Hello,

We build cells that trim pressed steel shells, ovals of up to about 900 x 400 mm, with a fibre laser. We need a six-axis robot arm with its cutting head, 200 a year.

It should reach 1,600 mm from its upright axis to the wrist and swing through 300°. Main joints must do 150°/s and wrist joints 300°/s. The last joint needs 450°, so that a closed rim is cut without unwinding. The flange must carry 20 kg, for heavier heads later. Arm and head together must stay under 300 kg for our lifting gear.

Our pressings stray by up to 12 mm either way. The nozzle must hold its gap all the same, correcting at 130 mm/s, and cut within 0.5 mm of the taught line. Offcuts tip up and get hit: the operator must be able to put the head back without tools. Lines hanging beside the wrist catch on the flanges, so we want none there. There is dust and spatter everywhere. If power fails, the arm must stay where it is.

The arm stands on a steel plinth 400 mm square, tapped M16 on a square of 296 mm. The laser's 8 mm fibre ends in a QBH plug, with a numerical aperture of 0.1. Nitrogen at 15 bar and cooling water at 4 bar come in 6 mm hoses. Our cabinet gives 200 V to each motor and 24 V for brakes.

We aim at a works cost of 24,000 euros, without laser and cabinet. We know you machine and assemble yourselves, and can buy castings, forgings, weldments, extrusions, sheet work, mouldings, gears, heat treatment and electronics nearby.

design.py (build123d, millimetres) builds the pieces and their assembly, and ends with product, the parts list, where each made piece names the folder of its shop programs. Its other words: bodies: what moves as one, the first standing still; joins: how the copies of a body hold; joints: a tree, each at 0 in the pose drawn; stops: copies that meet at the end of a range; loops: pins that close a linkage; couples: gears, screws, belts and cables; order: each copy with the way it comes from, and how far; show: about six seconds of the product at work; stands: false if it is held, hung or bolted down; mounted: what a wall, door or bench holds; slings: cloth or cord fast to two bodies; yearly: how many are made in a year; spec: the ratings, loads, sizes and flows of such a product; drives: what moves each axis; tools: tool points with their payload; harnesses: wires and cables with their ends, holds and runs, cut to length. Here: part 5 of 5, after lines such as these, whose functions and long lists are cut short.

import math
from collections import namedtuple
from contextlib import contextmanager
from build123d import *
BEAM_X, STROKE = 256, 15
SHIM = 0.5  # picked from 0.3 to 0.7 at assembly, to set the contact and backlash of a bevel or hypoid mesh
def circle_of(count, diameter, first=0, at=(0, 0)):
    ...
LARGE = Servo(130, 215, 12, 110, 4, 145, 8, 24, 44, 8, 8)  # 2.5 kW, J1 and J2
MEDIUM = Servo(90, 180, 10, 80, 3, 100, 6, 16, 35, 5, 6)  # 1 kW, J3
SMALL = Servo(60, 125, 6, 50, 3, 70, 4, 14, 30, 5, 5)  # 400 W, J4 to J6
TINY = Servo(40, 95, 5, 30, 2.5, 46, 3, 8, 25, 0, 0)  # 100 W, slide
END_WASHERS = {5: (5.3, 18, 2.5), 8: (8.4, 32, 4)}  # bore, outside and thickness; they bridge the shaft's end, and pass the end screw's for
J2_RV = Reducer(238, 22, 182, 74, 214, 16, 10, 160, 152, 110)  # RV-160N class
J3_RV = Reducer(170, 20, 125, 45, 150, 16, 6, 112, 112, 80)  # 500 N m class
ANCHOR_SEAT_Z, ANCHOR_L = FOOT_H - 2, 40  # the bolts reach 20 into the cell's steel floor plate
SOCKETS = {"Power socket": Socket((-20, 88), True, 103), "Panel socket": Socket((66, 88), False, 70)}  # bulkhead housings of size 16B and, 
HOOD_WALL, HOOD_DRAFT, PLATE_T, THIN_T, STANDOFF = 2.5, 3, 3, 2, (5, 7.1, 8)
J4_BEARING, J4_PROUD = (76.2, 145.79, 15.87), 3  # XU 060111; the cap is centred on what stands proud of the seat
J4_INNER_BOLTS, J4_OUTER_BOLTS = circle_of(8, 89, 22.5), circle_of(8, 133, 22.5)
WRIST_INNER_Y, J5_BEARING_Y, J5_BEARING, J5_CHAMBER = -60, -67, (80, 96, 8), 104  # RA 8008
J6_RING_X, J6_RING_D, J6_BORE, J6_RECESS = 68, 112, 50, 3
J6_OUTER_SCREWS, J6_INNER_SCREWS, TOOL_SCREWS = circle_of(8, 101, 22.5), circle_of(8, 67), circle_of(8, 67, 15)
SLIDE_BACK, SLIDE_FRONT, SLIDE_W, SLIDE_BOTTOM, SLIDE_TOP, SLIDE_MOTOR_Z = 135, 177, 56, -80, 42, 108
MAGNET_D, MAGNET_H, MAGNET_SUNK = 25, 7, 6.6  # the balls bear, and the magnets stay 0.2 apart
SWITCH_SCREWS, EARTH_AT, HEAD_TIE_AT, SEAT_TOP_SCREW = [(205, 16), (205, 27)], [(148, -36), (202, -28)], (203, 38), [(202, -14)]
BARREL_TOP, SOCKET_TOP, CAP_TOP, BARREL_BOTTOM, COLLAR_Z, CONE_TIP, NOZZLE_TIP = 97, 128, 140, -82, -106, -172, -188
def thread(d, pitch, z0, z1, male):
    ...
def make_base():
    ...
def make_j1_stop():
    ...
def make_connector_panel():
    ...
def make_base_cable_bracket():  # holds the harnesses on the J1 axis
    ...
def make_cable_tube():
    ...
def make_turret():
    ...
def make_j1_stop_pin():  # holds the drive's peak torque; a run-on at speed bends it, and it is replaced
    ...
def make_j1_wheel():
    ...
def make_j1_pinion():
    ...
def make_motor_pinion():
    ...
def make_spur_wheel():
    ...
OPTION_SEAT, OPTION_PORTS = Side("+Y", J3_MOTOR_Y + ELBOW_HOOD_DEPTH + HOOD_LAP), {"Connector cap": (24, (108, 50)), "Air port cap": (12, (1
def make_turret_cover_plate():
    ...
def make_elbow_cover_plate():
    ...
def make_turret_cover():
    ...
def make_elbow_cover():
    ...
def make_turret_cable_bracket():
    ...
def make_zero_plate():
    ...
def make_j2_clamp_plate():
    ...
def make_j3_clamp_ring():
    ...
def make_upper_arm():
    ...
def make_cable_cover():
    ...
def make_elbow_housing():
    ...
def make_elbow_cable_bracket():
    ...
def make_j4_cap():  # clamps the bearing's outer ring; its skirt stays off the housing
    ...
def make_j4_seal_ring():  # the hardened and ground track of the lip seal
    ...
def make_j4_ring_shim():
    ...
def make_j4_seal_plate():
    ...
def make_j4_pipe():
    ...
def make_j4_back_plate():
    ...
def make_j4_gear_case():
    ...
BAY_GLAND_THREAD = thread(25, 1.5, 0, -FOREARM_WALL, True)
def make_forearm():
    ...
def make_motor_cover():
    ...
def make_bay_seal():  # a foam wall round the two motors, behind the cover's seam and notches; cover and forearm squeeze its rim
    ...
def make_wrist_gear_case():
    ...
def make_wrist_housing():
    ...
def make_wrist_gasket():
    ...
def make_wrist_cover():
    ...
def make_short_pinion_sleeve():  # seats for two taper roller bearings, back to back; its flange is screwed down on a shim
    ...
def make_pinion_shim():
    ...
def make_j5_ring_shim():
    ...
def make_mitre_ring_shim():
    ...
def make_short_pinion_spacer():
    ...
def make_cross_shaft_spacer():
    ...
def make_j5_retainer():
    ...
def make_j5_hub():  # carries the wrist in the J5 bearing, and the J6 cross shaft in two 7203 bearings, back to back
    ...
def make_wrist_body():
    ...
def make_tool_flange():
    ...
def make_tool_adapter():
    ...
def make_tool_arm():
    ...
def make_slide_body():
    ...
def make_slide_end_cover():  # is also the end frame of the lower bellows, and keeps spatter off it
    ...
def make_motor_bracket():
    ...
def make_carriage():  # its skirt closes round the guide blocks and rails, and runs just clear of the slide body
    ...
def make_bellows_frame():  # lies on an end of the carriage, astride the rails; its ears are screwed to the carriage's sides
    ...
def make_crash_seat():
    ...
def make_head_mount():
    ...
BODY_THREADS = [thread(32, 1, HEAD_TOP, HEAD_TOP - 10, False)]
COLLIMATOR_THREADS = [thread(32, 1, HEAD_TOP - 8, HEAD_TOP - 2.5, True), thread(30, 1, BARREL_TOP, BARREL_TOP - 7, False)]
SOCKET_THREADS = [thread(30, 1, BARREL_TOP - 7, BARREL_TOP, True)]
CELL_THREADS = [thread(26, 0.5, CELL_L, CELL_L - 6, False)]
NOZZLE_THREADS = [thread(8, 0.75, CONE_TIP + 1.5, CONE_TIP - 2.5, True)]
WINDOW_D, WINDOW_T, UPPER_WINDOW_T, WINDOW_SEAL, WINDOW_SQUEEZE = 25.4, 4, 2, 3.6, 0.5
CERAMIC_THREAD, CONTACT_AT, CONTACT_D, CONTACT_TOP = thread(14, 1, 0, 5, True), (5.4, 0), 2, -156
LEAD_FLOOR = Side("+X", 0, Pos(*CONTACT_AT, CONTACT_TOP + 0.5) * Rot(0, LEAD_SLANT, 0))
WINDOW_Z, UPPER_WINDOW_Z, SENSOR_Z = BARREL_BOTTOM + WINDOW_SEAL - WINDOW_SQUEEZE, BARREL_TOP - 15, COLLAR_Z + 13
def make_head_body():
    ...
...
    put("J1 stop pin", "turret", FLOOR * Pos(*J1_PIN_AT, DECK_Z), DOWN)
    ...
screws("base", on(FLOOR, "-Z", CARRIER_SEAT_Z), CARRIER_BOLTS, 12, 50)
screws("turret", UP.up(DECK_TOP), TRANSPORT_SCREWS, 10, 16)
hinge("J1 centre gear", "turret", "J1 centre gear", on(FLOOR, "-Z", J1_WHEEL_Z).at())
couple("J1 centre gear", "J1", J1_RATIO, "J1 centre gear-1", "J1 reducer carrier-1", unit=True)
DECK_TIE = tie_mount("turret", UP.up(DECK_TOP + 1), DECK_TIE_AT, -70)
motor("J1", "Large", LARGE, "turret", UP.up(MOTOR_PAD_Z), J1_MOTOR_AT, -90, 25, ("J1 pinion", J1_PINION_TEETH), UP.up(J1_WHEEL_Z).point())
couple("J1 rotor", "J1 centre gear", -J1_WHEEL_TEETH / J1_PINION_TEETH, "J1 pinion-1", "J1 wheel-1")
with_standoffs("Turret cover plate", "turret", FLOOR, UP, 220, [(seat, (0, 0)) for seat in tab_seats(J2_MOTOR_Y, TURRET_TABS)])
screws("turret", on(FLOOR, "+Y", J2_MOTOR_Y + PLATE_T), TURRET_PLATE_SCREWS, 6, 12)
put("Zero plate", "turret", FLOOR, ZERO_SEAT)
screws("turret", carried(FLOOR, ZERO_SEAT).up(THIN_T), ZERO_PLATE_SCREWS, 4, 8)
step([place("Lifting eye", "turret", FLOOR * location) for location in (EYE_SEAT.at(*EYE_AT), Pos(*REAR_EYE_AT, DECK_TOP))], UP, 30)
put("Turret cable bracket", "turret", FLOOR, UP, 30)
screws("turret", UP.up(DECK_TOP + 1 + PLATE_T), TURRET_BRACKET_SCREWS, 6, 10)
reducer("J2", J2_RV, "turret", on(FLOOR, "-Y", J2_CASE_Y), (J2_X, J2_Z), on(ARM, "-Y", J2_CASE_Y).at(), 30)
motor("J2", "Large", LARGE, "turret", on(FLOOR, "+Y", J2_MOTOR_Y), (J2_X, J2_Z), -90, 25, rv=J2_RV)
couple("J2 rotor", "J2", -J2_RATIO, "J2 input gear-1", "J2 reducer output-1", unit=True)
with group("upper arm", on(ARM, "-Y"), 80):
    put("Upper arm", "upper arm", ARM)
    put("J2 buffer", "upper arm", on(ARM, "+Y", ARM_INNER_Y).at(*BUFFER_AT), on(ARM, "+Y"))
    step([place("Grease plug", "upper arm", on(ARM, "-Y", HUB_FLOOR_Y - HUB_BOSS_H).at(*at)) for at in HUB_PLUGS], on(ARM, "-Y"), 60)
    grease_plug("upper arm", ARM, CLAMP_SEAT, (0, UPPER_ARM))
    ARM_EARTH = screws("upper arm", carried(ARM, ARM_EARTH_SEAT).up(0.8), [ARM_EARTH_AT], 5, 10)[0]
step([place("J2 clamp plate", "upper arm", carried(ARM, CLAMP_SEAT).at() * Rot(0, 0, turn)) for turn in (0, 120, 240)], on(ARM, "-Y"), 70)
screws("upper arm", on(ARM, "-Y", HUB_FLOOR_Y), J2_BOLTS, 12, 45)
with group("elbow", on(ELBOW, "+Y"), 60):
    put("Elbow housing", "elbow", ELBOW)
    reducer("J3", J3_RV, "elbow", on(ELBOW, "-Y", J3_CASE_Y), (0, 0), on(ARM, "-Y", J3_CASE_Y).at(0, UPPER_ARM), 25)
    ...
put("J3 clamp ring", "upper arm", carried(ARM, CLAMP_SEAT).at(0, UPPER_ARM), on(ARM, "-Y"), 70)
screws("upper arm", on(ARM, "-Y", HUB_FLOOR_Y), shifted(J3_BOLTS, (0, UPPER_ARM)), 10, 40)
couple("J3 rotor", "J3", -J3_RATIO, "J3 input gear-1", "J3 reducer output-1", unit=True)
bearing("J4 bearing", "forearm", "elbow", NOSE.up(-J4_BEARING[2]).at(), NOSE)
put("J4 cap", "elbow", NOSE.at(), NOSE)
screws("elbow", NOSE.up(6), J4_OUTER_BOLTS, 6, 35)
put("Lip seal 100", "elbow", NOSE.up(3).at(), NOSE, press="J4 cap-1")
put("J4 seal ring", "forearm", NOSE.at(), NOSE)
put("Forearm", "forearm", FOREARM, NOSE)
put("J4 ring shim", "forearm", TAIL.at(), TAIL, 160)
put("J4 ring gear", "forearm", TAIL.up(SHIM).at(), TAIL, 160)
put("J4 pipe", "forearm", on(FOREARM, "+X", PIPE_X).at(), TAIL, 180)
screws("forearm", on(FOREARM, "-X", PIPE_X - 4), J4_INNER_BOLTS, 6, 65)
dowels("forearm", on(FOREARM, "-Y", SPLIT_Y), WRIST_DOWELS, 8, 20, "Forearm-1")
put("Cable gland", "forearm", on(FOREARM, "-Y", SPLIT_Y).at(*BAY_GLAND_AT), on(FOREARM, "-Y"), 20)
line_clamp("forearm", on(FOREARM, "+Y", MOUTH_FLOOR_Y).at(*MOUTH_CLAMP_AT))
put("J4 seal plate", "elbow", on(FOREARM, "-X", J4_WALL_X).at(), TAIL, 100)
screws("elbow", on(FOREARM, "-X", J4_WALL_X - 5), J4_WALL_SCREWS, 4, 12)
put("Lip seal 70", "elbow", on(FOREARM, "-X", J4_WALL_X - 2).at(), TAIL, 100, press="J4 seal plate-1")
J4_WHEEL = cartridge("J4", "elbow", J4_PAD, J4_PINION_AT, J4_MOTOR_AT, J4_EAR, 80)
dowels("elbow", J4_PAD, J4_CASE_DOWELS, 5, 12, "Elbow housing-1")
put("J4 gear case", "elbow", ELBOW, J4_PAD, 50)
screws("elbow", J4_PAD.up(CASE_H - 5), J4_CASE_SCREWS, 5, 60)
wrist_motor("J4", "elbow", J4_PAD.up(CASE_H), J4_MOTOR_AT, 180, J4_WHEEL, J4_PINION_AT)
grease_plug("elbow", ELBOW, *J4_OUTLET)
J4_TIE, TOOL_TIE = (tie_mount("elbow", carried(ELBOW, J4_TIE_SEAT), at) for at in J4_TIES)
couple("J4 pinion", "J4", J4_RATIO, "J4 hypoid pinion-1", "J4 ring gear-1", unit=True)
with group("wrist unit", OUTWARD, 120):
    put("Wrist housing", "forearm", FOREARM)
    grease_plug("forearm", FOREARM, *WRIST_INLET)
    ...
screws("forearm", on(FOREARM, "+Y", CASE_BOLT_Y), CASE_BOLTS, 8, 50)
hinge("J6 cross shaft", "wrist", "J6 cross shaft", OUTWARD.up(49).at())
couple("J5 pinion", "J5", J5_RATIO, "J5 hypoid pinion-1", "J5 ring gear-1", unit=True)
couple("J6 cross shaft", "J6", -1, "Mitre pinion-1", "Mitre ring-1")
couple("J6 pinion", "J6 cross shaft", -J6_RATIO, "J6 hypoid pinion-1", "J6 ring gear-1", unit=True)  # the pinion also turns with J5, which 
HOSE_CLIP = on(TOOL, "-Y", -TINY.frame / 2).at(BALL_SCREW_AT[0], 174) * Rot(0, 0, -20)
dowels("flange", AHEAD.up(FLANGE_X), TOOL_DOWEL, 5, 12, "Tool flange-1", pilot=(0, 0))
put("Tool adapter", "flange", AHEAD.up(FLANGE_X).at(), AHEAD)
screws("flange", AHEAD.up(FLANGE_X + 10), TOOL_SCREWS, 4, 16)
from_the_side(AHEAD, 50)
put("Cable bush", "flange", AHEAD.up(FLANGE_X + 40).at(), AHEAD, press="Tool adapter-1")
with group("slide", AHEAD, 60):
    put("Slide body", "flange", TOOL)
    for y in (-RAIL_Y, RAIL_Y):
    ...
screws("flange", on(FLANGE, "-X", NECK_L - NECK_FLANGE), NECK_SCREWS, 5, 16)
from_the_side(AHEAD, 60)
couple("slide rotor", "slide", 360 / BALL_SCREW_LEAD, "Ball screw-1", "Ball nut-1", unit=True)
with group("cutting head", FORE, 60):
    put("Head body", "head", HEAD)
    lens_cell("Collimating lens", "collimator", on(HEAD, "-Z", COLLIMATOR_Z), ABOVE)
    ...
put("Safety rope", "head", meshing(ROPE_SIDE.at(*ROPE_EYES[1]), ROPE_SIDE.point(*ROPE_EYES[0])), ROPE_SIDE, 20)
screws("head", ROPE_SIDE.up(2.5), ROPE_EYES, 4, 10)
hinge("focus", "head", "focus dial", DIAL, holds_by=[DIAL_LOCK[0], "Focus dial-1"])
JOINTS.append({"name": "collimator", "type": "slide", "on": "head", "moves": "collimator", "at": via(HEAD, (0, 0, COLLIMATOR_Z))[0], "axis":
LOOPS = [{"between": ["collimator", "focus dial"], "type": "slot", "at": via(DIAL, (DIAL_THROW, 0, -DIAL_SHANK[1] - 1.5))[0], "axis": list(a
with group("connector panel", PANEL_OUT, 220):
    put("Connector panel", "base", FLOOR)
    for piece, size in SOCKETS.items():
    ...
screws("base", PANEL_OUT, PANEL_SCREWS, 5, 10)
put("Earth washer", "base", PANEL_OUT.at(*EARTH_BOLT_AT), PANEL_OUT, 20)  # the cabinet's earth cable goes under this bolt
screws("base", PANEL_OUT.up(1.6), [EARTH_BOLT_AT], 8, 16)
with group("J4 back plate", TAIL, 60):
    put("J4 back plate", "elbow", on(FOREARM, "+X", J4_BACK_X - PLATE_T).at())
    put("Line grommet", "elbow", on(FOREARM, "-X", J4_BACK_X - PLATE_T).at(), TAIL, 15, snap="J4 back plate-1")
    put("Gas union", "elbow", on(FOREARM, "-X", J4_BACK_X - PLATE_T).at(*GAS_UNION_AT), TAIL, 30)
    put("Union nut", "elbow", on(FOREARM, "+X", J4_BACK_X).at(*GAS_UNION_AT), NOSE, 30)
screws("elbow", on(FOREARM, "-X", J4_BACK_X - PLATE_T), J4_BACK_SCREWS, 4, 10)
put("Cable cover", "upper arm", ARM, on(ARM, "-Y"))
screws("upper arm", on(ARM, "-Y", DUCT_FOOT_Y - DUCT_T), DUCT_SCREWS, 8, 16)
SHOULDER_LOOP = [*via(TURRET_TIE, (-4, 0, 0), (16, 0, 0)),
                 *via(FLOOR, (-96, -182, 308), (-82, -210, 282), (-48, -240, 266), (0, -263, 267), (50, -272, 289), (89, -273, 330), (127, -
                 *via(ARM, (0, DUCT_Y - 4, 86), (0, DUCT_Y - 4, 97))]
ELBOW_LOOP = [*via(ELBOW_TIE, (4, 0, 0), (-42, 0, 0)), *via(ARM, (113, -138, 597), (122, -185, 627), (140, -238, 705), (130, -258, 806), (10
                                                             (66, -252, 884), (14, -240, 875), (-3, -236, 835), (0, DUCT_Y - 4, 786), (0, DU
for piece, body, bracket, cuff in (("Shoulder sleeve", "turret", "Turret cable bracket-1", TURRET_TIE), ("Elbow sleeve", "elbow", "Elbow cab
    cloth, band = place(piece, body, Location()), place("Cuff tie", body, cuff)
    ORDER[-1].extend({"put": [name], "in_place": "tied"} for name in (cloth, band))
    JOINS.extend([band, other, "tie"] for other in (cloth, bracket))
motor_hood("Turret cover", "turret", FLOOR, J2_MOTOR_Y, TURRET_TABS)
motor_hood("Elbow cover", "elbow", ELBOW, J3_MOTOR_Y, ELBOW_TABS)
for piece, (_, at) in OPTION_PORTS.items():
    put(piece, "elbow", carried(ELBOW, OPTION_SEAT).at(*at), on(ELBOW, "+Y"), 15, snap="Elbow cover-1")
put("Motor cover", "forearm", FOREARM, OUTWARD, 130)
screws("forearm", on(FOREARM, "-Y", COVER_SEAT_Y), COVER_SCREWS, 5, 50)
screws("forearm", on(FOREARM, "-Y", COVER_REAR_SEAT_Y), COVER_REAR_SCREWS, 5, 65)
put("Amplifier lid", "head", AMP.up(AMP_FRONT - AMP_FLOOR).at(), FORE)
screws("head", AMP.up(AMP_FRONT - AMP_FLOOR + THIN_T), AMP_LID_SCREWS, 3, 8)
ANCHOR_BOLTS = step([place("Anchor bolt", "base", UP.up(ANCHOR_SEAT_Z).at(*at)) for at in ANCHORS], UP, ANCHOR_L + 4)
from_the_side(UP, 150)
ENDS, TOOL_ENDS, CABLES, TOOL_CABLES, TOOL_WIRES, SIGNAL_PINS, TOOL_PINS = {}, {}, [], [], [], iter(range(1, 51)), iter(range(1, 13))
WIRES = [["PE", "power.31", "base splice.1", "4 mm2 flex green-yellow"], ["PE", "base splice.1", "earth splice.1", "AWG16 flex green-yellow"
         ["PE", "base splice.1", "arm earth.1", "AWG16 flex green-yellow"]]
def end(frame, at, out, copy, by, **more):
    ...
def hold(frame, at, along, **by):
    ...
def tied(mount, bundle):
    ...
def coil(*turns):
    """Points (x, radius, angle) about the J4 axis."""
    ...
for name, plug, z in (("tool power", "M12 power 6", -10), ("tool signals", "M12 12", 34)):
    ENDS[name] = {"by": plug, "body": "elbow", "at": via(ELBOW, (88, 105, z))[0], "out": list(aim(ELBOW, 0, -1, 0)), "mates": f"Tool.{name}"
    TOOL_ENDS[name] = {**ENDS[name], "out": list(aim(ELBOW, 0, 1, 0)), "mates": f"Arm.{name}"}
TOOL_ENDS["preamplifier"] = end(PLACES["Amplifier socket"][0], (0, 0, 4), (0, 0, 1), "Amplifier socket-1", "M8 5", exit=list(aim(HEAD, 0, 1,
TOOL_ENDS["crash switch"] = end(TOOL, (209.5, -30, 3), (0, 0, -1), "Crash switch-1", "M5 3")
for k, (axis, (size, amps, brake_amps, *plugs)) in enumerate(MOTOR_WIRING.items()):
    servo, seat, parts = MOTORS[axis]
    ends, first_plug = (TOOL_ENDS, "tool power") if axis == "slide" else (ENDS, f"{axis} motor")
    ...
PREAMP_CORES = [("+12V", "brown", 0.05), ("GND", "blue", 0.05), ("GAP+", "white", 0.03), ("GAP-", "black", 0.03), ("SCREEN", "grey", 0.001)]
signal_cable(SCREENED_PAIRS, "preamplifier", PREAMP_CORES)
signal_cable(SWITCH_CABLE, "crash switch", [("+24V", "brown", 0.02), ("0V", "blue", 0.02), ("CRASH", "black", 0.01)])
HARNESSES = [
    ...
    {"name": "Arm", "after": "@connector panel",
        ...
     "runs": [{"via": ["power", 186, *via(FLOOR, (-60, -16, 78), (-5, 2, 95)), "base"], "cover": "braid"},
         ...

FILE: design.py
              {"via": ["elbow branch", 100, *via(ELBOW, (102, 26, 2)), "tool power"], "cover": "braid"},
              {"via": ["elbow branch", 98, *via(ELBOW, (100, 30, 28)), "tool signals"], "cover": "braid"},
              {"via": ["elbow branch", 125, *via(ELBOW, (108, 32, 42)), "J4"], "cover": "braid"},
              {"via": ["J4", 500, *via(FOREARM, (99, 57, -75)), *coil((78, 63, -20), (82, 33, 25), (116, 20, 90), (162, 20, 125), (235, 18, 110), (312, 27, 88), (347, 35, 104)), "forearm"],
               "cover": "braid"},
              {"via": ["forearm", 120, *via(FOREARM, (364, -72, 35), (390, -93, 33)), "J5 motor"], "cover": "braid"},
              {"via": ["forearm", 160, *via(FOREARM, (360, -62, 24), (378, -66, -6), (410, -60, -16)), "J5 encoder"], "cover": "braid"},
              {"via": ["forearm", 160, *via(FOREARM, (358, -74, 24), (370, -96, -10), (392, -99, -30)), "J6 motor"], "cover": "braid"},
              {"via": ["forearm", 140, *via(FOREARM, (354, -66, 18), (362, -72, -16), (386, -65, -31)), "J6 encoder"], "cover": "braid"}],
     "wires": WIRES,
     "cables": CABLES},
    {"name": "Tool", "after": "@connector panel",
     "ends": {**TOOL_ENDS, "gas inlet": end(PLACES["Gas union"][0], (0, 0, -14), (0, 0, -1), "Gas union-1", "fitting"),
              "gas outlet": end(GAS_FITTING, ELBOW_FITTING_MOUTH, (0, 1, 0), "Gas fitting-1", "fitting")},
     "holds": {"plug branch": hold(ELBOW, (92, 132, 79), (0.1, -1, 0)),
               "elbow": tied(TOOL_TIE, 11), "slide": tied(SLIDE_TIE, 13), "head": tied(HEAD_TIE, 8),
               "flange": hold(FLANGE, (47, 0, 0), (1, 0, 0), by="Cable bush-1"),
               "motor branch": hold(TOOL, (150, 36, 95), (0.6, 0, 1)),
               "hose": hold(HOSE_CLIP, (0, 0, 4.5), (1, 0, 0), by="Hose clip-1")},
     "runs": [{"via": ["tool power", 150, *via(ELBOW, (86, 176, 20), (86, 172, 66)), "plug branch"], "cover": "sleeve"},
              {"via": ["tool signals", 88, *via(ELBOW, (90, 166, 57)), "plug branch", 85, "elbow"], "cover": "sleeve"},
              {"via": ["elbow", 1050, *via(FOREARM, (83, 56, -75), (84, 36, -36), (107, 14, -9), (160, -6, 2), (280, 2, -10), (440, 14, -12), (610, 26, -10), (740, 38, -4)),
                       *via(WRIST, (25, 4, -4)), "flange"], "cover": "braid"},
              ["gas inlet", 1420, *coil((114, 67, -80), (126, 78, -30), (120, 78, 20), (90, 78, 70), (74, 78, 130), (72, 76, 180), (85, 59, 220), (116, 32, 280), (166, 22, 365)),
               *via(FOREARM, (315, 18, -12), (440, 22, 0), (610, 30, 2), (740, 40, 8)), *via(WRIST, (25, 6, 6)), "flange"],
              {"via": ["flange", 122, *via(TOOL, (75, 0, -39), (100, 0, -28), (110, 0, -5)), "slide"], "cover": "sleeve"},
              {"via": ["slide", 122, *via(TOOL, (112, 10, 60), (136, 40, 88)), "slide motor"], "cover": "sleeve"},
              {"via": ["slide", 93, *via(TOOL, (127, 22, 62)), "motor branch"], "cover": "sleeve"},
              ["motor branch", 58, "slide encoder"],
              ["motor branch", 186, *via(TOOL, (164, 40, 145), (140, 30, 176), (124, 0, 183)), "hose", 335,
               *via(TOOL, (205, -30, 158), (260, -42, 110), (288, -42, 20)), "gas outlet"],
              {"via": ["slide", 170, *via(TOOL, (128, 30, 58), (160, 48, 78), (195, 40, 72)), "head"], "cover": "sleeve"},
              ["head", 195, *via(TOOL, (204, 36, -25), (208, 10, -60), (215, -28, -48)), "crash switch"],
              ["head", 205, *via(TOOL, (222, 46, -4), (262, 62, 12), (290, 56, 46)), "preamplifier"]],
     "wires": TOOL_WIRES,
     "cables": [*TOOL_CABLES, {"kind": "white reinforced PU hose 6x4, 20 bar", "d": 6, "from": "gas inlet", "to": "gas outlet"}]},
    {"name": "Amplifier leads", "after": "Preamplifier board-1",
     "ends": {"socket": end(PLACES["Amplifier socket"][0], (0, 0, -3), (0, 0, -1), "Amplifier socket-1", "lead"), "board": {"board": "Preamplifier board-1", "ref": "J1"}},
     "runs": [["socket", 13, "board"]],
     "wires": [[net, f"socket.{pin}", f"board.{pin}", f"AWG28 {colour}", amps] for pin, (net, colour, amps) in enumerate(PREAMP_CORES, 1)]},
    {"name": "Cells", "after": "Backup board-1",
     "ends": {"case": end(PLACES["Battery case"][0], (0, 0, -56), (0, 0, -1), "Battery case-1", "lead"), "board": {"board": "Backup board-1", "ref": "J1"}},
     "runs": [{"via": ["case", 155, *via(FLOOR, (-68, -25, 172), (-80, 25, 184), (-105, 56, 180)), "board"], "cover": "twisted"}],
     "wires": [["+6V", "case.1", "board.1", "AWG24 red", 0.01], ["GND", "case.2", "board.2", "AWG24 black", 0.01]]},
    {"name": "Nozzle sensor", "after": "Preamplifier board-1",
     "ends": {"board": {"board": "Preamplifier board-1", "ref": "J2", "fitted_in_place": True},
              "cone": end(HEAD, (36, 0, SENSOR_Z + 7), (0, 0, 1), "Sensor socket-1", "SMA")},
     "runs": [["cone", 70, *via(HEAD, (39, 0, -48), (41, 0, -20)), "board"]],
     "cables": [{"kind": "RG178 coax", "d": 1.8, "from": "board", "to": "cone", "cores": [["TIP", "1", "1", "white 0.06 mm2", 0.001], ["GUARD", "2", "2", "black 0.14 mm2", 0.001]]}]},
    {"name": "Nozzle lead", "after": "Contact pin-1",  # potted into the wall of the cone
     "ends": {"socket": end(HEAD, (SENSOR_PORT.level - 5, 0, SENSOR_Z), (-1, 0, -1), "Sensor socket-1", "lead"),
              "pin": end(HEAD, (*CONTACT_AT, CONTACT_TOP), (0.5, 0, 1), "Contact pin-1", "solder")},
     "runs": [{"via": ["socket", 64, *via(HEAD, (14.5, 0, COLLAR_Z + 3)), *via(HEAD * LEAD_FLOOR.frame, (0.7, 0, 44), (0.7, 0, 8)), "pin"], "dressed": True}],
     "cables": [{"kind": "PTFE micro coax", "d": 0.81, "from": "socket", "to": "pin", "cores": [["TIP", "1", "1", "white 0.02 mm2", 0.001], ["GUARD", "2", "2", "black 0.05 mm2", 0.001]]}]},
    {"name": "Earth strap",
     "ends": {name: end(TOOL, (x, y, z), out, screw, "ring M3") for name, (x, z), y, out, screw in zip(("slide", "head"), EARTH_AT, (-27, -26), ((0.8, 0, -0.6), (0, 0, -1)), EARTH)},
     "runs": [{"via": ["slide", 105, *via(TOOL, (168, -33, -68), (188, -38, -76), (204, -33, -58)), "head"], "cover": "grey sleeve"}],
     "wires": [["PE", "slide.1", "head.1", "AWG18 flex green-yellow"]]},
]


def copies(name, piece):
    return [location * piece for location in PLACES[name]]


if __name__ == "__main__":
    assembly = Compound(children=[
        PLACES["Base"][0] * make_base(),  # Base-1
        PLACES["Cable tube"][0] * make_cable_tube(),  # Cable tube-1
        PLACES["Tube liner"][0] * make_tube_liner(),  # Tube liner-1
        PLACES["J1 reducer carrier"][0] * make_j1_carrier(),  # J1 reducer carrier-1
        PLACES["J1 reducer case"][0] * make_j1_case(),  # J1 reducer case-1
        PLACES["J1 centre gear"][0] * make_j1_centre_gear(),  # J1 centre gear-1
        PLACES["J1 wheel"][0] * make_j1_wheel(),  # J1 wheel-1
        PLACES["Bearing 6816 inner ring"][0] * make_inner_ring(80, 100, 10),  # Bearing 6816 inner ring-1
        PLACES["Bearing 6816 outer ring"][0] * make_outer_ring(80, 100, 10),  # Bearing 6816 outer ring-1
        PLACES["J1 stop"][0] * make_j1_stop(),  # J1 stop-1
        PLACES["Turret"][0] * make_turret(),  # Turret-1
        PLACES["J1 stop pin"][0] * make_j1_stop_pin(),  # J1 stop pin-1
        PLACES["O-ring 199x2"][0] * make_o_ring(199, 2),  # O-ring 199x2-1
        *copies("Grease plug", make_stud_piece(15, 3.5, 10, 7, 0.6, 5)),  # Grease plug
        *copies("Taper plug", make_taper_plug()),  # Taper plug
        PLACES["Lip seal 65"][0] * make_lip_seal(65, 80, 8),  # Lip seal 65-1
        *copies("Tie mount", make_tie_mount()),  # Tie mount
        *copies("Large servo stator", make_servo_stator(LARGE)),  # Large servo stator
        *copies("Large servo brake", make_servo_brake(LARGE)),  # Large servo brake
        *copies("Large servo encoder", make_servo_encoder(LARGE)),  # Large servo encoder
        *copies("Large servo rotor", make_servo_rotor(LARGE)),  # Large servo rotor
        *copies("O-ring 110x1.5", make_o_ring(110, 1.5)),  # O-ring 110x1.5
        PLACES["J1 pinion"][0] * make_j1_pinion(),  # J1 pinion-1
        PLACES["End washer M8"][0] * make_ring(*END_WASHERS[8]),  # End washer M8-1
        PLACES["Turret cover plate"][0] * make_turret_cover_plate(),  # Turret cover plate-1
        *copies("Standoff", make_ring(*STANDOFF)),  # Standoff
        PLACES["Zero plate"][0] * make_zero_plate(),  # Zero plate-1
        *copies("Lifting eye", make_lifting_eye()),  # Lifting eye
        PLACES["Turret cable bracket"][0] * make_turret_cable_bracket(),  # Turret cable bracket-1
        PLACES["O-ring 182x2"][0] * make_o_ring(182, 2),  # O-ring 182x2-1
        PLACES["J2 reducer case"][0] * make_reducer_case(J2_RV),  # J2 reducer case-1
        PLACES["J2 reducer output"][0] * make_reducer_output(J2_RV, J2_OUTPUT_NUTS, circle_of(3, 112, 90)),  # J2 reducer output-1
        PLACES["J2 input gear"][0] * make_input_gear(LARGE, J2_RV),  # J2 input gear-1
        PLACES["Upper arm"][0] * make_upper_arm(),  # Upper arm-1
        *copies("J2 clamp plate", make_j2_clamp_plate()),  # J2 clamp plate
        PLACES["J3 clamp ring"][0] * make_j3_clamp_ring(),  # J3 clamp ring-1
        PLACES["J2 buffer"][0] * make_stud_piece(54, 38, 16, 22, 3, 10),  # J2 buffer-1
        PLACES["Elbow housing"][0] * make_elbow_housing(),  # Elbow housing-1
        PLACES["O-ring 125x2"][0] * make_o_ring(125, 2),  # O-ring 125x2-1
        PLACES["J3 reducer case"][0] * make_reducer_case(J3_RV),  # J3 reducer case-1
        PLACES["J3 reducer output"][0] * make_reducer_output(J3_RV, J3_OUTPUT_NUTS, circle_of(3, 80, 30)),  # J3 reducer output-1
        PLACES["Elbow cover plate"][0] * make_elbow_cover_plate(),  # Elbow cover plate-1
        PLACES["Medium servo stator"][0] * make_servo_stator(MEDIUM),  # Medium servo stator-1
        PLACES["Medium servo brake"][0] * make_servo_brake(MEDIUM),  # Medium servo brake-1
        PLACES["Medium servo encoder"][0] * make_servo_encoder(MEDIUM),  # Medium servo encoder-1
        PLACES["Medium servo rotor"][0] * make_servo_rotor(MEDIUM),  # Medium servo rotor-1
        PLACES["O-ring 80x1.5"][0] * make_o_ring(80, 1.5),  # O-ring 80x1.5-1
        PLACES["J3 input gear"][0] * make_input_gear(MEDIUM, J3_RV),  # J3 input gear-1
        PLACES["Elbow cable bracket"][0] * make_elbow_cable_bracket(),  # Elbow cable bracket-1
        PLACES["J4 bearing inner ring"][0] * make_ring(J4_BEARING[0], 110, J4_BEARING[2], J4_INNER_BOLTS, 6),  # J4 bearing inner ring-1
        PLACES["J4 bearing outer ring"][0] * make_ring(110.1, *J4_BEARING[1:], J4_OUTER_BOLTS, 6),  # J4 bearing outer ring-1
        PLACES["J4 cap"][0] * make_j4_cap(),  # J4 cap-1
        PLACES["Lip seal 100"][0] * make_lip_seal(100, 115, 9),  # Lip seal 100-1
        PLACES["J4 seal ring"][0] * make_j4_seal_ring(),  # J4 seal ring-1
        PLACES["Forearm"][0] * make_forearm(),  # Forearm-1
        PLACES["Cable gland"][0] * make_cable_gland(),  # Cable gland-1
        *copies("Line clamp", make_line_clamp()),  # Line clamp
        PLACES["J4 ring shim"][0] * make_j4_ring_shim(),  # J4 ring shim-1
        PLACES["J4 ring gear"][0] * make_j4_ring_gear(),  # J4 ring gear-1
        PLACES["J4 pipe"][0] * make_j4_pipe(),  # J4 pipe-1
        PLACES["J4 seal plate"][0] * make_j4_seal_plate(),  # J4 seal plate-1
        PLACES["Lip seal 70"][0] * make_lip_seal(70, 85, 8),  # Lip seal 70-1
        *copies("Pinion shim", make_pinion_shim()),  # Pinion shim
        *copies("Short pinion sleeve", make_short_pinion_sleeve()),  # Short pinion sleeve
        *copies("Bearing 30202 inner ring", make_taper_cone()),  # Bearing 30202 inner ring
        *copies("Bearing 30202 outer ring", make_taper_cup()),  # Bearing 30202 outer ring
        PLACES["J4 hypoid pinion"][0] * make_hypoid_pinion(46, 62, 16),  # J4 hypoid pinion-1
        *copies("Short pinion spacer", make_short_pinion_spacer()),  # Short pinion spacer
        *copies("Parallel key", make_parallel_key()),  # Parallel key
        *copies("Spur wheel", make_spur_wheel()),  # Spur wheel
        *copies("End washer M5", make_ring(*END_WASHERS[5])),  # End washer M5
        PLACES["J4 gear case"][0] * make_j4_gear_case(),  # J4 gear case-1
        *copies("Small servo stator", make_servo_stator(SMALL)),  # Small servo stator
        *copies("Small servo brake", make_servo_brake(SMALL)),  # Small servo brake
        *copies("Small servo encoder", make_servo_encoder(SMALL)),  # Small servo encoder
        *copies("Small servo rotor", make_servo_rotor(SMALL)),  # Small servo rotor
        *copies("O-ring 50x1.5", make_o_ring(50, 1.5)),  # O-ring 50x1.5
        *copies("Motor pinion", make_motor_pinion()),  # Motor pinion
        PLACES["Wrist housing"][0] * make_wrist_housing(),  # Wrist housing-1
        PLACES["J5 bearing inner ring"][0] * make_inner_ring(*J5_BEARING),  # J5 bearing inner ring-1
        PLACES["J5 bearing outer ring"][0] * make_outer_ring(*J5_BEARING),  # J5 bearing outer ring-1
        PLACES["J5 retainer"][0] * make_j5_retainer(),  # J5 retainer-1
        PLACES["Lip seal 85"][0] * make_lip_seal(85, 95, 5),  # Lip seal 85-1
        PLACES["Wrist body"][0] * make_wrist_body(),  # Wrist body-1
        PLACES["Lip seal 55"][0] * make_lip_seal(55, 63, 5),  # Lip seal 55-1
        PLACES["J5 hub"][0] * make_j5_hub(),  # J5 hub-1
        *copies("Bearing 7203 inner ring", make_inner_ring(17, 40, 12)),  # Bearing 7203 inner ring
        *copies("Bearing 7203 outer ring", make_outer_ring(17, 40, 12)),  # Bearing 7203 outer ring
        PLACES["Mitre pinion"][0] * make_mitre_pinion(),  # Mitre pinion-1
        PLACES["Cross shaft spacer"][0] * make_cross_shaft_spacer(),  # Cross shaft spacer-1
        PLACES["Tool flange"][0] * make_tool_flange(),  # Tool flange-1
        PLACES["J6 bearing inner ring"][0] * make_ring(55, 79.9, 20, J6_INNER_SCREWS, 4),  # J6 bearing inner ring-1
        PLACES["J6 bearing outer ring"][0] * make_ring(80, J6_RING_D, 18, J6_OUTER_SCREWS, 5, sunk=8),  # J6 bearing outer ring-1
        PLACES["Mitre ring"][0] * make_mitre_ring(),  # Mitre ring-1
        PLACES["J5 ring gear"][0] * make_j5_ring_gear(),  # J5 ring gear-1
        PLACES["J6 ring gear"][0] * make_j6_ring_gear(),  # J6 ring gear-1
        PLACES["Mitre ring shim"][0] * make_mitre_ring_shim(),  # Mitre ring shim-1
        PLACES["J5 ring shim"][0] * make_j5_ring_shim(),  # J5 ring shim-1
        *copies("Cross shaft shim", make_ring(17, 24, SHIM)),  # Cross shaft shim
        *copies("Needle bearing", make_needle_bearing()),  # Needle bearing
        PLACES["J5 hypoid pinion"][0] * make_hypoid_pinion(172, 186, 16),  # J5 hypoid pinion-1
        PLACES["J6 hypoid pinion"][0] * make_hypoid_pinion(187, 202, 14),  # J6 hypoid pinion-1
        PLACES["Wrist gear case"][0] * make_wrist_gear_case(),  # Wrist gear case-1
        PLACES["Bay seal"][0] * make_bay_seal(),  # Bay seal-1
        PLACES["Wrist gasket"][0] * make_wrist_gasket(),  # Wrist gasket-1
        PLACES["Wrist cover"][0] * make_wrist_cover(),  # Wrist cover-1
        PLACES["Filler plug"][0] * make_stud_piece(23, 4, 18, 9, 0.8, 8),  # Filler plug-1
        PLACES["Tool adapter"][0] * make_tool_adapter(),  # Tool adapter-1

        PLACES["Cable bush"][0] * make_cable_bush(),  # Cable bush-1
        PLACES["Slide body"][0] * make_slide_body(),  # Slide body-1
        *copies("Guide rail", make_rail()),  # Guide rail
        *copies("Guide block", make_guide_block()),  # Guide block
        PLACES["Carriage"][0] * make_carriage(),  # Carriage-1
        PLACES["Slide end cover"][0] * make_slide_end_cover(),  # Slide end cover-1
        PLACES["Ball screw"][0] * make_ball_screw(),  # Ball screw-1
        PLACES["Ball nut"][0] * make_ball_nut(),  # Ball nut-1
        PLACES["Bearing 626 inner ring"][0] * make_inner_ring(6, 19, 6),  # Bearing 626 inner ring-1
        PLACES["Bearing 626 outer ring"][0] * make_outer_ring(6, 19, 6),  # Bearing 626 outer ring-1
        PLACES["Lock nut"][0] * make_nut(6, 10, 5.2, collar=1.8),  # Lock nut-1
        PLACES["Motor bracket"][0] * make_motor_bracket(),  # Motor bracket-1
        PLACES["Coupling"][0] * make_coupling(),  # Coupling-1
        PLACES["Slide servo stator"][0] * make_servo_stator(TINY),  # Slide servo stator-1
        PLACES["Slide servo brake"][0] * make_servo_brake(TINY),  # Slide servo brake-1
        PLACES["Slide servo encoder"][0] * make_servo_encoder(TINY),  # Slide servo encoder-1
        PLACES["Slide servo rotor"][0] * make_servo_rotor(TINY),  # Slide servo rotor-1
        PLACES["Hose clip"][0] * make_hose_clip(),  # Hose clip-1
        PLACES["Bellows"][0] * make_bellows(),  # Bellows-1
        PLACES["Lower bellows"][0] * make_lower_bellows(),  # Lower bellows-1
        *copies("Bellows frame", make_bellows_frame()),  # Bellows frame
        PLACES["Crash seat"][0] * make_crash_seat(),  # Crash seat-1
        *copies("Magnet", make_ring(0, MAGNET_D, MAGNET_H)),  # Magnet
        *copies("Seat ball", make_ball()),  # Seat ball
        PLACES["Crash switch"][0] * make_crash_switch(),  # Crash switch-1
        PLACES["Crash probe"][0] * make_crash_probe(),  # Crash probe-1
        PLACES["Tool arm"][0] * make_tool_arm(),  # Tool arm-1
        PLACES["Tool grommet"][0] * make_grommet(21, 24, 6),  # Tool grommet-1
        PLACES["Head body"][0] * make_head_body(),  # Head body-1
        *copies("Lens cell", make_lens_cell()),  # Lens cell
        PLACES["Collimating lens"][0] * make_lens(75),  # Collimating lens-1
        *copies("O-ring 21x2", make_o_ring(21, 2)),  # O-ring 21x2
        *copies("Lens ring", make_lens_ring()),  # Lens ring
        PLACES["Focus dial"][0] * make_focus_dial(),  # Focus dial-1
        PLACES["Collimator barrel"][0] * make_collimator_barrel(),  # Collimator barrel-1
        *copies("Set screw", make_set_screw()),  # Set screw
        PLACES["Focusing lens"][0] * make_lens(150),  # Focusing lens-1
        PLACES["Focus barrel"][0] * make_focus_barrel(),  # Focus barrel-1
        PLACES["Upper window"][0] * make_ring(0, 25, UPPER_WINDOW_T),  # Upper window-1
        PLACES["Fibre socket"][0] * make_fibre_socket(),  # Fibre socket-1
        PLACES["Dust cap"][0] * make_dust_cap(),  # Dust cap-1
        PLACES["O-ring 12x2"][0] * make_o_ring(12, 2),  # O-ring 12x2-1
        PLACES["Window drawer"][0] * make_window_drawer(),  # Window drawer-1
        PLACES["Lower window"][0] * make_ring(0, WINDOW_D, WINDOW_T),  # Lower window-1
        PLACES["Window seal"][0] * make_window_seal(),  # Window seal-1
        PLACES["O-ring 26x2"][0] * make_o_ring(26, 2),  # O-ring 26x2-1
        PLACES["Sensor cone"][0] * make_sensor_cone(),  # Sensor cone-1
        PLACES["Sensor socket"][0] * make_sensor_socket(),  # Sensor socket-1
        PLACES["Ceramic ring"][0] * make_ceramic_ring(),  # Ceramic ring-1
        PLACES["Contact pin"][0] * make_contact_pin(),  # Contact pin-1
        PLACES["Lead potting"][0] * make_lead_potting(),  # Lead potting-1
        PLACES["Nozzle"][0] * make_nozzle(),  # Nozzle-1
        PLACES["Water plug"][0] * make_stud_piece(6, 1.5, 4, 4, 0.3, 2),  # Water plug-1
        *copies("Elbow fitting", make_elbow_fitting()),  # Elbow fitting
        PLACES["Gas fitting"][0] * make_elbow_fitting(),  # Gas fitting-1
        PLACES["Head mount"][0] * make_head_mount(),  # Head mount-1
        PLACES["Amplifier box"][0] * make_amplifier_box(),  # Amplifier box-1
        PLACES["Amplifier socket"][0] * make_amplifier_socket(),  # Amplifier socket-1
        PLACES["Grommet"][0] * make_grommet(5, 7, 3),  # Grommet-1
        PLACES["Safety rope"][0] * make_safety_rope(),  # Safety rope-1
        *copies("Board spacer", make_ring(3.2, 6, 3)),  # Board spacer
        PLACES["Preamplifier board"][0] * make_preamplifier_board(),  # Preamplifier board-1
        PLACES["Connector panel"][0] * make_connector_panel(),  # Connector panel-1
        PLACES["Power socket"][0] * make_panel_socket(SOCKETS["Power socket"]),  # Power socket-1
        PLACES["Panel socket"][0] * make_panel_socket(SOCKETS["Panel socket"]),  # Panel socket-1
        PLACES["Battery case"][0] * make_battery_case(),  # Battery case-1
        PLACES["Backup board"][0] * make_backup_board(),  # Backup board-1
        PLACES["Base cable bracket"][0] * make_base_cable_bracket(),  # Base cable bracket-1
        PLACES["Earth washer"][0] * make_ring(8.4, 16, 1.6),  # Earth washer-1
        PLACES["J4 back plate"][0] * make_j4_back_plate(),  # J4 back plate-1
        PLACES["Line grommet"][0] * make_line_grommet(),  # Line grommet-1
        PLACES["Gas union"][0] * make_bulkhead_union(),  # Gas union-1
        PLACES["Union nut"][0] * make_nut(14, 21, 7),  # Union nut-1
        PLACES["Cable cover"][0] * make_cable_cover(),  # Cable cover-1
        PLACES["Shoulder sleeve"][0] * make_cable_sleeve(SHOULDER_LOOP),  # Shoulder sleeve-1
        *copies("Cuff tie", make_cuff_tie(PLATE_T)),  # Cuff tie
        PLACES["Elbow sleeve"][0] * make_cable_sleeve(ELBOW_LOOP),  # Elbow sleeve-1
        PLACES["Turret cover"][0] * make_turret_cover(),  # Turret cover-1
        PLACES["Elbow cover"][0] * make_elbow_cover(),  # Elbow cover-1
        PLACES["Connector cap"][0] * make_blanking_cap(OPTION_PORTS["Connector cap"][0]),  # Connector cap-1
        PLACES["Air port cap"][0] * make_blanking_cap(OPTION_PORTS["Air port cap"][0]),  # Air port cap-1
        PLACES["Motor cover"][0] * make_motor_cover(),  # Motor cover-1
        PLACES["Amplifier lid"][0] * make_amplifier_lid(),  # Amplifier lid-1
        *copies("Anchor bolt", make_screw(16, ANCHOR_L)),  # Anchor bolt
        *copies("Button screw M5x8", make_button_screw(8)),  # Button screw M5x8
        *copies("Dowel 3x8", make_dowel(3, 8)),  # Dowel 3x8
        *copies("Dowel 5x12", make_dowel(5, 12)),  # Dowel 5x12
        *copies("Dowel 8x20", make_dowel(8, 20)),  # Dowel 8x20
        *copies("Diamond pin 3x8", make_diamond_pin(3, 8)),  # Diamond pin 3x8
        *copies("Diamond pin 5x12", make_diamond_pin(5, 12)),  # Diamond pin 5x12
        *copies("Diamond pin 8x20", make_diamond_pin(8, 20)),  # Diamond pin 8x20
        *copies("Screw M3x6", make_screw(3, 6)),  # Screw M3x6
        *copies("Screw M3x8", make_screw(3, 8)),  # Screw M3x8
        *copies("Screw M3x10", make_screw(3, 10)),  # Screw M3x10
        *copies("Screw M3x12", make_screw(3, 12)),  # Screw M3x12
        *copies("Screw M3x25", make_screw(3, 25)),  # Screw M3x25
        *copies("Screw M3x30", make_screw(3, 30)),  # Screw M3x30
        *copies("Screw M4x8", make_screw(4, 8)),  # Screw M4x8
        *copies("Screw M4x10", make_screw(4, 10)),  # Screw M4x10
        *copies("Screw M4x12", make_screw(4, 12)),  # Screw M4x12
        *copies("Screw M4x16", make_screw(4, 16)),  # Screw M4x16
        *copies("Screw M4x20", make_screw(4, 20)),  # Screw M4x20
        *copies("Screw M4x35", make_screw(4, 35)),  # Screw M4x35
        *copies("Screw M5x10", make_screw(5, 10)),  # Screw M5x10
        *copies("Screw M5x12", make_screw(5, 12)),  # Screw M5x12
        *copies("Screw M5x16", make_screw(5, 16)),  # Screw M5x16
        *copies("Screw M5x20", make_screw(5, 20)),  # Screw M5x20
        *copies("Screw M5x50", make_screw(5, 50)),  # Screw M5x50
        *copies("Screw M5x60", make_screw(5, 60)),  # Screw M5x60
        *copies("Screw M5x65", make_screw(5, 65)),  # Screw M5x65
        *copies("Screw M6x10", make_screw(6, 10)),  # Screw M6x10
        *copies("Screw M6x12", make_screw(6, 12)),  # Screw M6x12
        *copies("Screw M6x20", make_screw(6, 20)),  # Screw M6x20
        *copies("Screw M6x25", make_screw(6, 25)),  # Screw M6x25
        *copies("Screw M6x35", make_screw(6, 35)),  # Screw M6x35
        *copies("Screw M6x55", make_screw(6, 55)),  # Screw M6x55
        *copies("Screw M6x65", make_screw(6, 65)),  # Screw M6x65
        PLACES["Screw M6x80"][0] * make_screw(6, 80),  # Screw M6x80-1
        *copies("Screw M8x16", make_screw(8, 16)),  # Screw M8x16
        *copies("Screw M8x20", make_screw(8, 20)),  # Screw M8x20
        *copies("Screw M8x25", make_screw(8, 25)),  # Screw M8x25
        *copies("Screw M8x50", make_screw(8, 50)),  # Screw M8x50
        PLACES["Screw M8x110"][0] * make_screw(8, 110),  # Screw M8x110-1
        *copies("Screw M10x16", make_screw(10, 16)),  # Screw M10x16
        *copies("Screw M10x30", make_screw(10, 30)),  # Screw M10x30
        *copies("Screw M10x40", make_screw(10, 40)),  # Screw M10x40
        *copies("Screw M10x55", make_screw(10, 55)),  # Screw M10x55
        *copies("Screw M12x45", make_screw(12, 45)),  # Screw M12x45
        *copies("Screw M12x50", make_screw(12, 50)),  # Screw M12x50
    ])

YELLOW, GREY, BLACK, BRIGHT = "#fbd800 paint", "#55575a paint", "blackened steel", "aluminium"
A356, AL, DC01, C45 = "aluminium A356", "aluminium 6061-T6", "steel DC01", "steel C45"
GEAR_STEEL, ALLOY_STEEL, STAINLESS = "case-hardening steel 16MnCr5", "alloy steel 42CrMo4", "stainless steel 304"


def made(material, finish, *names, **more):
    return {name: {"folder": name.lower().replace(" ", "_"), "material": material, "finish": finish, **more} for name in names}


def bought(what, finish, material, **parts):
    """Each part of one bought unit is given as its grams, or as (grams, threads)."""
    parts = {name.replace("_", " "): given if isinstance(given, tuple) else (given, []) for name, given in parts.items()}
    return {name: {"bought": what, "finish": finish, "material": material, "grams": grams, "threads": threads} for name, (grams, threads) in parts.items()}


def bought_servo(size, servo, rating, grams, finish="black paint", cap="#b3231c plastic"):
    shares = {"stator": (0.58, finish), "rotor": (0.22, "steel"), "brake": (0.16, finish), "encoder": (0.04, cap)}
    return {f"{size} servo {part}": {"bought": f"AC servo motor 200 V {rating}, with 24 V brake and absolute encoder, IP67", "finish": look, "material": "steel",
                                     "grams": round(grams * share), "threads": shaft_end(servo) if part == "rotor" else []} for part, (share, look) in shares.items()}


def port(fitting):
    return via(fitting, (0, ELBOW_FITTING_MOUTH[1] - 6, ELBOW_FITTING_MOUTH[2]))[0]


def drive(joint, rated, peak, speed, **more):
    parts = MOTORS[joint][2]
    return {"joint": joint, "by": [parts[0], parts[3]], "rated": rated, "peak": peak, "speed": speed, "brake": True, **more}


# J1 to J6 round the rim of a pressed oval shell, 900 x 400, with the beam square to its wall
CUT = [(-36, 55, 25, -53, 39, 32), (-28, 56, 31, -51, 27, 37), (-15, 55, 33, -36, 15, 29), (0, 55, 33, 0, 10, 0), (15, 55, 33, 36, 15, -29), (28, 56, 31, 51, 27, -37),
       (36, 55, 25, 53, 39, -32), (37, 51, 14, 47, 51, -21), (27, 46, 1, 31, 61, -9), (0, 43, -6, 0, 66, 0), (-27, 46, 1, -31, 61, 9), (-37, 51, 14, -47, 51, 21)]
POSES = [{f"J{k}": angle for k, angle in enumerate(angles, 1)} for angles in CUT]

product = {
    "name": "Robotic laser cutting arm",
    "yearly": 200,
    "pieces": {
        **made("cast iron", GREY, "Base"),
        **made("ductile iron", YELLOW, "Turret"),
        **made(A356, YELLOW, "Upper arm", "Elbow housing", "Forearm", "Motor cover", "Wrist housing", "Wrist cover", "Wrist body"),  # used as cast, without T6
        **made("ABS", "#fbd800 plastic", "Turret cover", "Elbow cover"),
        **made("mild steel S235", YELLOW, "Cable cover", "Turret cable bracket", "Elbow cable bracket"),
        **made("structural steel S355", YELLOW, "J2 clamp plate", "J3 clamp ring"),
        **made(DC01, YELLOW, "Turret cover plate", "Elbow cover plate", "Zero plate"),
        **made(DC01, GREY, "Connector panel", "J4 back plate"),
        **made(DC01, "zinc steel", "Base cable bracket"),
        **made(AL, YELLOW, "J4 cap", "J4 gear case", "Wrist gear case"),
        **made(AL, BRIGHT, "J4 seal plate", "Tool adapter", "Tool arm", "Slide body", "Motor bracket", "Carriage", "Crash seat", "Head mount", "Window drawer"),
        **made(GEAR_STEEL, "steel", "J1 wheel", "J1 pinion", "Motor pinion", "Spur wheel"),  # the flanks stay as hobbed, with backlash for what the case moves
        **made(C45, BLACK, "Cable tube", "J1 stop", "J4 pipe", "Short pinion sleeve", "J5 retainer", "J5 hub", "Tool flange"),
        **made(C45, "steel", "Short pinion spacer", "Cross shaft spacer"),
        **made(ALLOY_STEEL, BLACK, "J1 stop pin"),
        **made(ALLOY_STEEL, "steel", "J4 seal ring"),
        **made(STAINLESS, "stainless steel", "Pinion shim", "J4 ring shim", "J5 ring shim", "Mitre ring shim", "Bellows frame"),
        **made("rubber NBR", "#9a8f8c rubber", "Wrist gasket"),
        **made("foam", "black rubber", "Bay seal"),  # closed-cell EPDM
        **made(AL, "#8d8c86 anodised", "Head body", threads=BODY_THREADS),
        **made(AL, "#0b36c8 anodised", "Collimator barrel", threads=COLLIMATOR_THREADS),
        **made(AL, "#8d8c86 anodised", "Focus barrel", "Sensor cone"),
        **made("brass C360", "brass", "Lens cell", threads=CELL_THREADS),
        **made("brass C360", "brass", "Focus dial"),
        **made("aluminium 5052-H32", BRIGHT, "Slide end cover"),
        **made("copper", "copper", "Nozzle", threads=NOZZLE_THREADS),
        **made("acetal (POM)", "#e6e0d4 plastic", "Dust cap"),
        **made(AL, "#ecd9b4 paint", "Amplifier box"),
        **made("aluminium 5052-H32", "#ecd9b4 paint", "Amplifier lid"),
        **made("FR4", "green plastic", "Preamplifier board", "Backup board"),
        **bought_servo("Large", LARGE, "2.5 kW 12 N m 16 A, to 4200 rpm", 12000),
        **bought_servo("Medium", MEDIUM, "1 kW 4 N m 6.5 A, to 5000 rpm", 5300),
        **bought_servo("Small", SMALL, "400 W 1.27 N m 2.6 A, to 5000 rpm", 1700),
        **bought_servo("Slide", TINY, "100 W 0.32 N m 0.9 A, to 5000 rpm", 600, BRIGHT, "black plastic"),
        **bought("hollow cycloidal reducer of the RV-100C class, 980 N m, 36.75:1", "black paint", "steel", J1_reducer_carrier=(10000, J1_CARRIER_NUTS), J1_reducer_case=8600,
                 J1_centre_gear=(900, J1_CENTRE_NUTS)),
        **bought("cycloidal reducer of the RV-160N class, 1600 N m, 125.21:1", BLACK, "steel", J2_reducer_case=7500, J2_reducer_output=(14000, J2_OUTPUT_NUTS), J2_input_gear=600),
        **bought("cycloidal reducer 170 across, 500 N m, 141:1", BLACK, "steel", J3_reducer_case=2700, J3_reducer_output=(4800, J3_OUTPUT_NUTS), J3_input_gear=375),
        **bought("hypoid reducer set 50:1, ring 130, lapped pair", "steel", "steel", J4_ring_gear=950, J4_hypoid_pinion=(124, HYPOID_END)),
        **bought("hypoid reducer set 50:1, ring 100, lapped pair", "steel", "steel", J5_ring_gear=390, J5_hypoid_pinion=(372, HYPOID_END)),
        **bought("hypoid reducer set 35:1, ring 66, lapped pair", "steel", "steel", J6_ring_gear=(170, J6_PULLER_NUTS), J6_hypoid_pinion=(397, HYPOID_END)),
        **bought("mitre gear pair module 2, 40 teeth, lapped", "steel", "steel", Mitre_ring=(540, MITRE_RING_NUTS), Mitre_pinion=(385, MITRE_END)),
        **bought("ball bearing 6816, 80 x 100 x 10", "steel", "steel", Bearing_6816_inner_ring=60, Bearing_6816_outer_ring=90),
        **bought("crossed roller bearing XU 060111, 76.2 x 145.79 x 15.87", "steel", "steel", J4_bearing_inner_ring=500, J4_bearing_outer_ring=700),
        **bought("crossed roller bearing RA 8008, 80 x 96 x 8", "steel", "steel", J5_bearing_inner_ring=40, J5_bearing_outer_ring=70),
        **bought("sealed crossed roller bearing with bolt holes, 55 x 112 x 20", BLACK, "steel", J6_bearing_inner_ring=370, J6_bearing_outer_ring=580),
        **bought("taper roller bearing 30202, 15 x 35 x 11.75", "steel", "steel", Bearing_30202_inner_ring=20, Bearing_30202_outer_ring=34),
        **bought("drawn cup needle bearing HK 1812, 18 x 24 x 12", "steel", "steel", Needle_bearing=13),
        **bought("shim ring DIN 988 17 x 24 x 0.5", "steel", "steel", Cross_shaft_shim=0.9),
        **bought("angular contact ball bearing 7203, 17 x 40 x 12", "steel", "steel", Bearing_7203_inner_ring=22, Bearing_7203_outer_ring=43),
        **{f"Bearing 626 {part} ring": {"bought": "BEARING 626"} for part in ("inner", "outer")},
        **{f"Lip seal {size[0]}": {"bought": "NBR shaft seal %d x %d x %d" % size, "finish": "black rubber", "material": "rubber NBR", "grams": size[1] // 4}
           for size in ((65, 80, 8), (100, 115, 9), (70, 85, 8), (85, 95, 5), (55, 63, 5))},
        **bought("steel-cored urethane stop buffer 54 x 38, stud M16", "black rubber", "steel", J2_buffer=(320, [thread(16, 2, 0, -22, True)])),
        **bought("screw plug DIN 908 M10x1", BLACK, "steel", Grease_plug=(7, [thread(10, 1, 0, -7, True)])),
        **bought("screw plug DIN 908 M18x1.5", BLACK, "steel", Filler_plug=(28, [thread(18, 1.5, 0, -9, True)])),
        **bought("taper screw plug DIN 906 M10x1", BLACK, "steel", Taper_plug=(4, [thread(10, 1, 1, -7, True)])),
        "Anchor bolt": {"bought": f"ISO4762 M16x{ANCHOR_L}", "finish": BLACK},
        **bought("sealing screw plug M4", "brass", "brass", Water_plug=(0.6, [thread(4, 0.7, 0, -4, True)])),
        **bought("eye bolt DIN 580 M10", "zinc steel", "steel", Lifting_eye=(110, [thread(10, 1.5, 0, -17, True)])),
        **bought("hardened shaft end washer %g x %g x %g, 45 HRC" % END_WASHERS[5], BLACK, "steel", End_washer_M5=4.6),
        **bought("hardened shaft end washer %g x %g x %g, 45 HRC" % END_WASHERS[8], BLACK, "steel", End_washer_M8=24),
        **bought("heavy-duty bulkhead socket, size 16B, modular insert of 6 x 40 A and 24 x 10 A, 250 V, with leading earth contact", "#8a8c8e paint", "aluminium", Power_socket=260),
        **bought("heavy-duty bulkhead socket, size 6B, crimp contacts 250 V", "#8a8c8e paint", "aluminium", Panel_socket=160),
        **bought("battery case with four alkaline C cells, 6 V", "black plastic", "ABS", Battery_case=330),
        **bought("screw-on cable tie mount", "black plastic", "PA6", Tie_mount=2),
        **bought("three-way hose clamp 6, 8, 6", "black plastic", "PA6", Line_clamp=5),
        **bought("slit membrane grommet for a 48 mm hole", "black rubber", "rubber NBR", Line_grommet=10),
        **bought("slit rubber cable bush 11.5 x 26 x 14", "black rubber", "rubber NBR", Cable_bush=7),
        **bought("split cable gland M25x1.5 with multi-hole insert, IP67", "black plastic", "PA6", Cable_gland=(14, [BAY_GLAND_THREAD])),
        **bought("flanged polymer bush 50 x 55 x 50", "black plastic", "PA6", Tube_liner=32),
        **bought("self-adhesive hose clip 6", "white plastic", "PA6", Hose_clip=0.5),
        **bought("cable tie 4.8 x 200", "black plastic", "PA6", Cuff_tie=1),
        **bought("rubber grommet 5 x 7 x 3", "black rubber", "rubber NBR", Grommet=0.2),
        **bought("rubber grommet 21 x 24 x 6", "black rubber", "rubber NBR", Tool_grommet=1.5),
        **bought("snap-in blanking cap for a 24 mm hole", "white plastic", "LDPE", Connector_cap=3),
        **bought("snap-in blanking cap for a 12 mm hole", "#c8c8c8 plastic", "LDPE", Air_port_cap=1.5),
        **bought("spacer 3.2 x 6 x 3", "white plastic", "PA6", Board_spacer=0.1),
        **bought("linear guide MGN9H, rail 95", "steel", "stainless steel", Guide_rail=36, Guide_block=(26, BLOCK_NUTS)),
        **bought("ball screw 8 x 2 with nut", "steel", "steel", Ball_screw=(36, [thread(6, 0.75, SLIDE_TOP + 6, DRIVE_END_Z, True)]),
                 Ball_nut=(28, [thread(14, 1, 0, -8, True)])),
        **bought("parallel key DIN 6885 3 x 3 x 18", "steel", "steel", Parallel_key=1.3),
        "Lock nut": {"bought": "ISO10511 M6x0.75"},
        "Union nut": {"bought": "ISO4035 M14x1"},
        "Set screw": {"bought": "ISO4026 M3x8"},
        "Standoff": {"bought": "STANDOFF M5x8"},
        "Earth washer": {"bought": "ISO7089 M8"},
        **bought(f"clamping disc coupling 20 x 32, bores {DRIVE_END_D} and 8", BRIGHT, "aluminium", Coupling=(22, COUPLING_NUTS)),
        **bought("way bellows 64 x 19 with end plate, spatter-proof coated fabric", "black rubber", "fabric", Bellows=22),
        **bought("way bellows 57 x 14, spatter-proof coated fabric", "black rubber", "fabric", Lower_bellows=6),
        **bought("wrap-round fabric cable sleeve 50 x 590", "#8f8886 fabric", "fabric", Shoulder_sleeve=70),
        **bought("wrap-round fabric cable sleeve 50 x 570", "#8f8886 fabric", "fabric", Elbow_sleeve=65),
        **bought("all-metal inductive proximity switch 24 V with flat probe, proof against magnetic fields", "black plastic", "PBT", Crash_switch=8, Crash_probe=3),
        **bought("wire rope lanyard 2 x 60 with two M4 eyes", "stainless steel", "stainless steel", Safety_rope=3),
        "Magnet": {"bought": f"MAGNET {MAGNET_D}x{MAGNET_H}"},
        "Seat ball": {"bought": "BALL 6"},
        **O_RINGS,
        **bought("fused silica lens 25, f 75", "clear", "glass", Collimating_lens=4.5),
        **bought("fused silica lens 25, f 150", "clear", "glass", Focusing_lens=4),
        **bought("lens retaining ring M26x0.5", "brass", "brass", Lens_ring=(6, [thread(26, 0.5, 0, 5, True)])),
        **bought("QBH fibre receiver with bayonet, lock ring and interlock bridge, M30x1", "stainless steel", "stainless steel", Fibre_socket=(300, SOCKET_THREADS)),
        **bought("fused silica window 25 x 2", "clear", "glass", Upper_window=2),
        **bought("fused silica window 25.4 x 4", "clear", "glass", Lower_window=4.5),
        **bought("FKM face seal 21 x 25.6 x 3.6 for a protective window, 25 bar", "black rubber", "rubber FKM", Window_seal=1),
        **bought("ceramic nozzle holder M14x1 with gilt top ring and seal", "white plastic", "ceramic", Ceramic_ring=(5, [CERAMIC_THREAD, thread(8, 0.75, -4, 5, False)])),
        **bought("gas-tight insulated coaxial spring contact pin 2 x 12, 2 mm travel", "brass", "brass", Contact_pin=0.2),
        **bought("epoxy potting compound, 180 C", "#8d8c86 plastic", "epoxy resin", Lead_potting=0.5),
        **bought("push-in elbow M5, 6 mm, for water", "black plastic", "brass", Elbow_fitting=(6, [thread(5, 0.8, 0, -4, True)])),
        **bought("nickel-plated push-in elbow M5, 6 mm, 20 bar", "chrome", "brass", Gas_fitting=(12, [thread(5, 0.8, 0, -4, True)])),
        **bought("push-in bulkhead union M14x1, 6 mm, 20 bar", "chrome", "brass", Gas_union=(20, [thread(14, 1, 0, -14, True)])),
        **bought("swivelling SMA angle socket with insulated screen and PTFE coaxial lead, stud M5", "chrome", "brass", Sensor_socket=(25, [thread(5, 0.8, 0, -5, True)])),
        **bought("screened M8 panel socket, 5 poles, with leads", "chrome", "brass", Amplifier_socket=(5, [thread(8, 0.5, 0, -3, True)])),
        **SCREWS,
        **DOWELS,
    },
    "bodies": BODIES,
    "joins": JOINS,
    "joints": JOINTS,

    "couples": COUPLES,
    "loops": LOOPS,
    "stops": [{"joint": "slide", "at": end, "between": ["Carriage-1", "Slide body-1"]} for end in (-STROKE, STROKE)],
    "slings": [["Bellows-1", "flange", "head"], ["Lower bellows-1", "flange", "head"], ["Shoulder sleeve-1", "turret", "upper arm"], ["Elbow sleeve-1", "upper arm", "elbow"]],
    # Each rating is the motor's torque through its gearing, less losses, or what the reducer or the screw's bearing takes, if that is less
    "drives": [drive("J1", 980, 2450, 195), drive("J2", 1275, 3800, 175), drive("J3", 479, 1237, 180), drive("J4", 50, 130, 360),
               drive("J5", 50, 130, 360), drive("J6", 33, 85, 550, **{"with": "J5"}), drive("slide", 230, 450, 160)],
    "tools": [{"on": "Tool flange-1", "at": list(FLANGE.position), "payload_kg": 20}],
    "harnesses": HARNESSES,
    "order": ORDER[0],
    "show": [{"move": {**POSES[0], "slide": 12}, "seconds": 1.1}, {"move": {"slide": -10}, "seconds": 0.4},
             *({"move": pose, "seconds": 0.3, "steady": True} for pose in POSES[1:] + POSES[:1]),
             {"move": {"slide": 12}, "seconds": 0.3}, {"move": dict.fromkeys([*POSES[0], "slide"], 0), "seconds": 1.1}],
    "stands": False,
    "mounted": ["Base-1", *ANCHOR_BOLTS],
    "spec": {"grams": 254000,  # 250 kg for the arm, and an estimated 4 kg for bracket, slide and head
             "flows": [{"of": "nitrogen", "bar": 15, "in": port(GAS_FITTING), "out": via(HEAD, (0, 0, NOZZLE_TIP + 1))[0], "bore": 1.5},
                       {"of": "water", "bar": 4, "in": port(PLACES["Elbow fitting"][0]), "out": port(PLACES["Elbow fitting"][1]), "bore": 2}]},
}
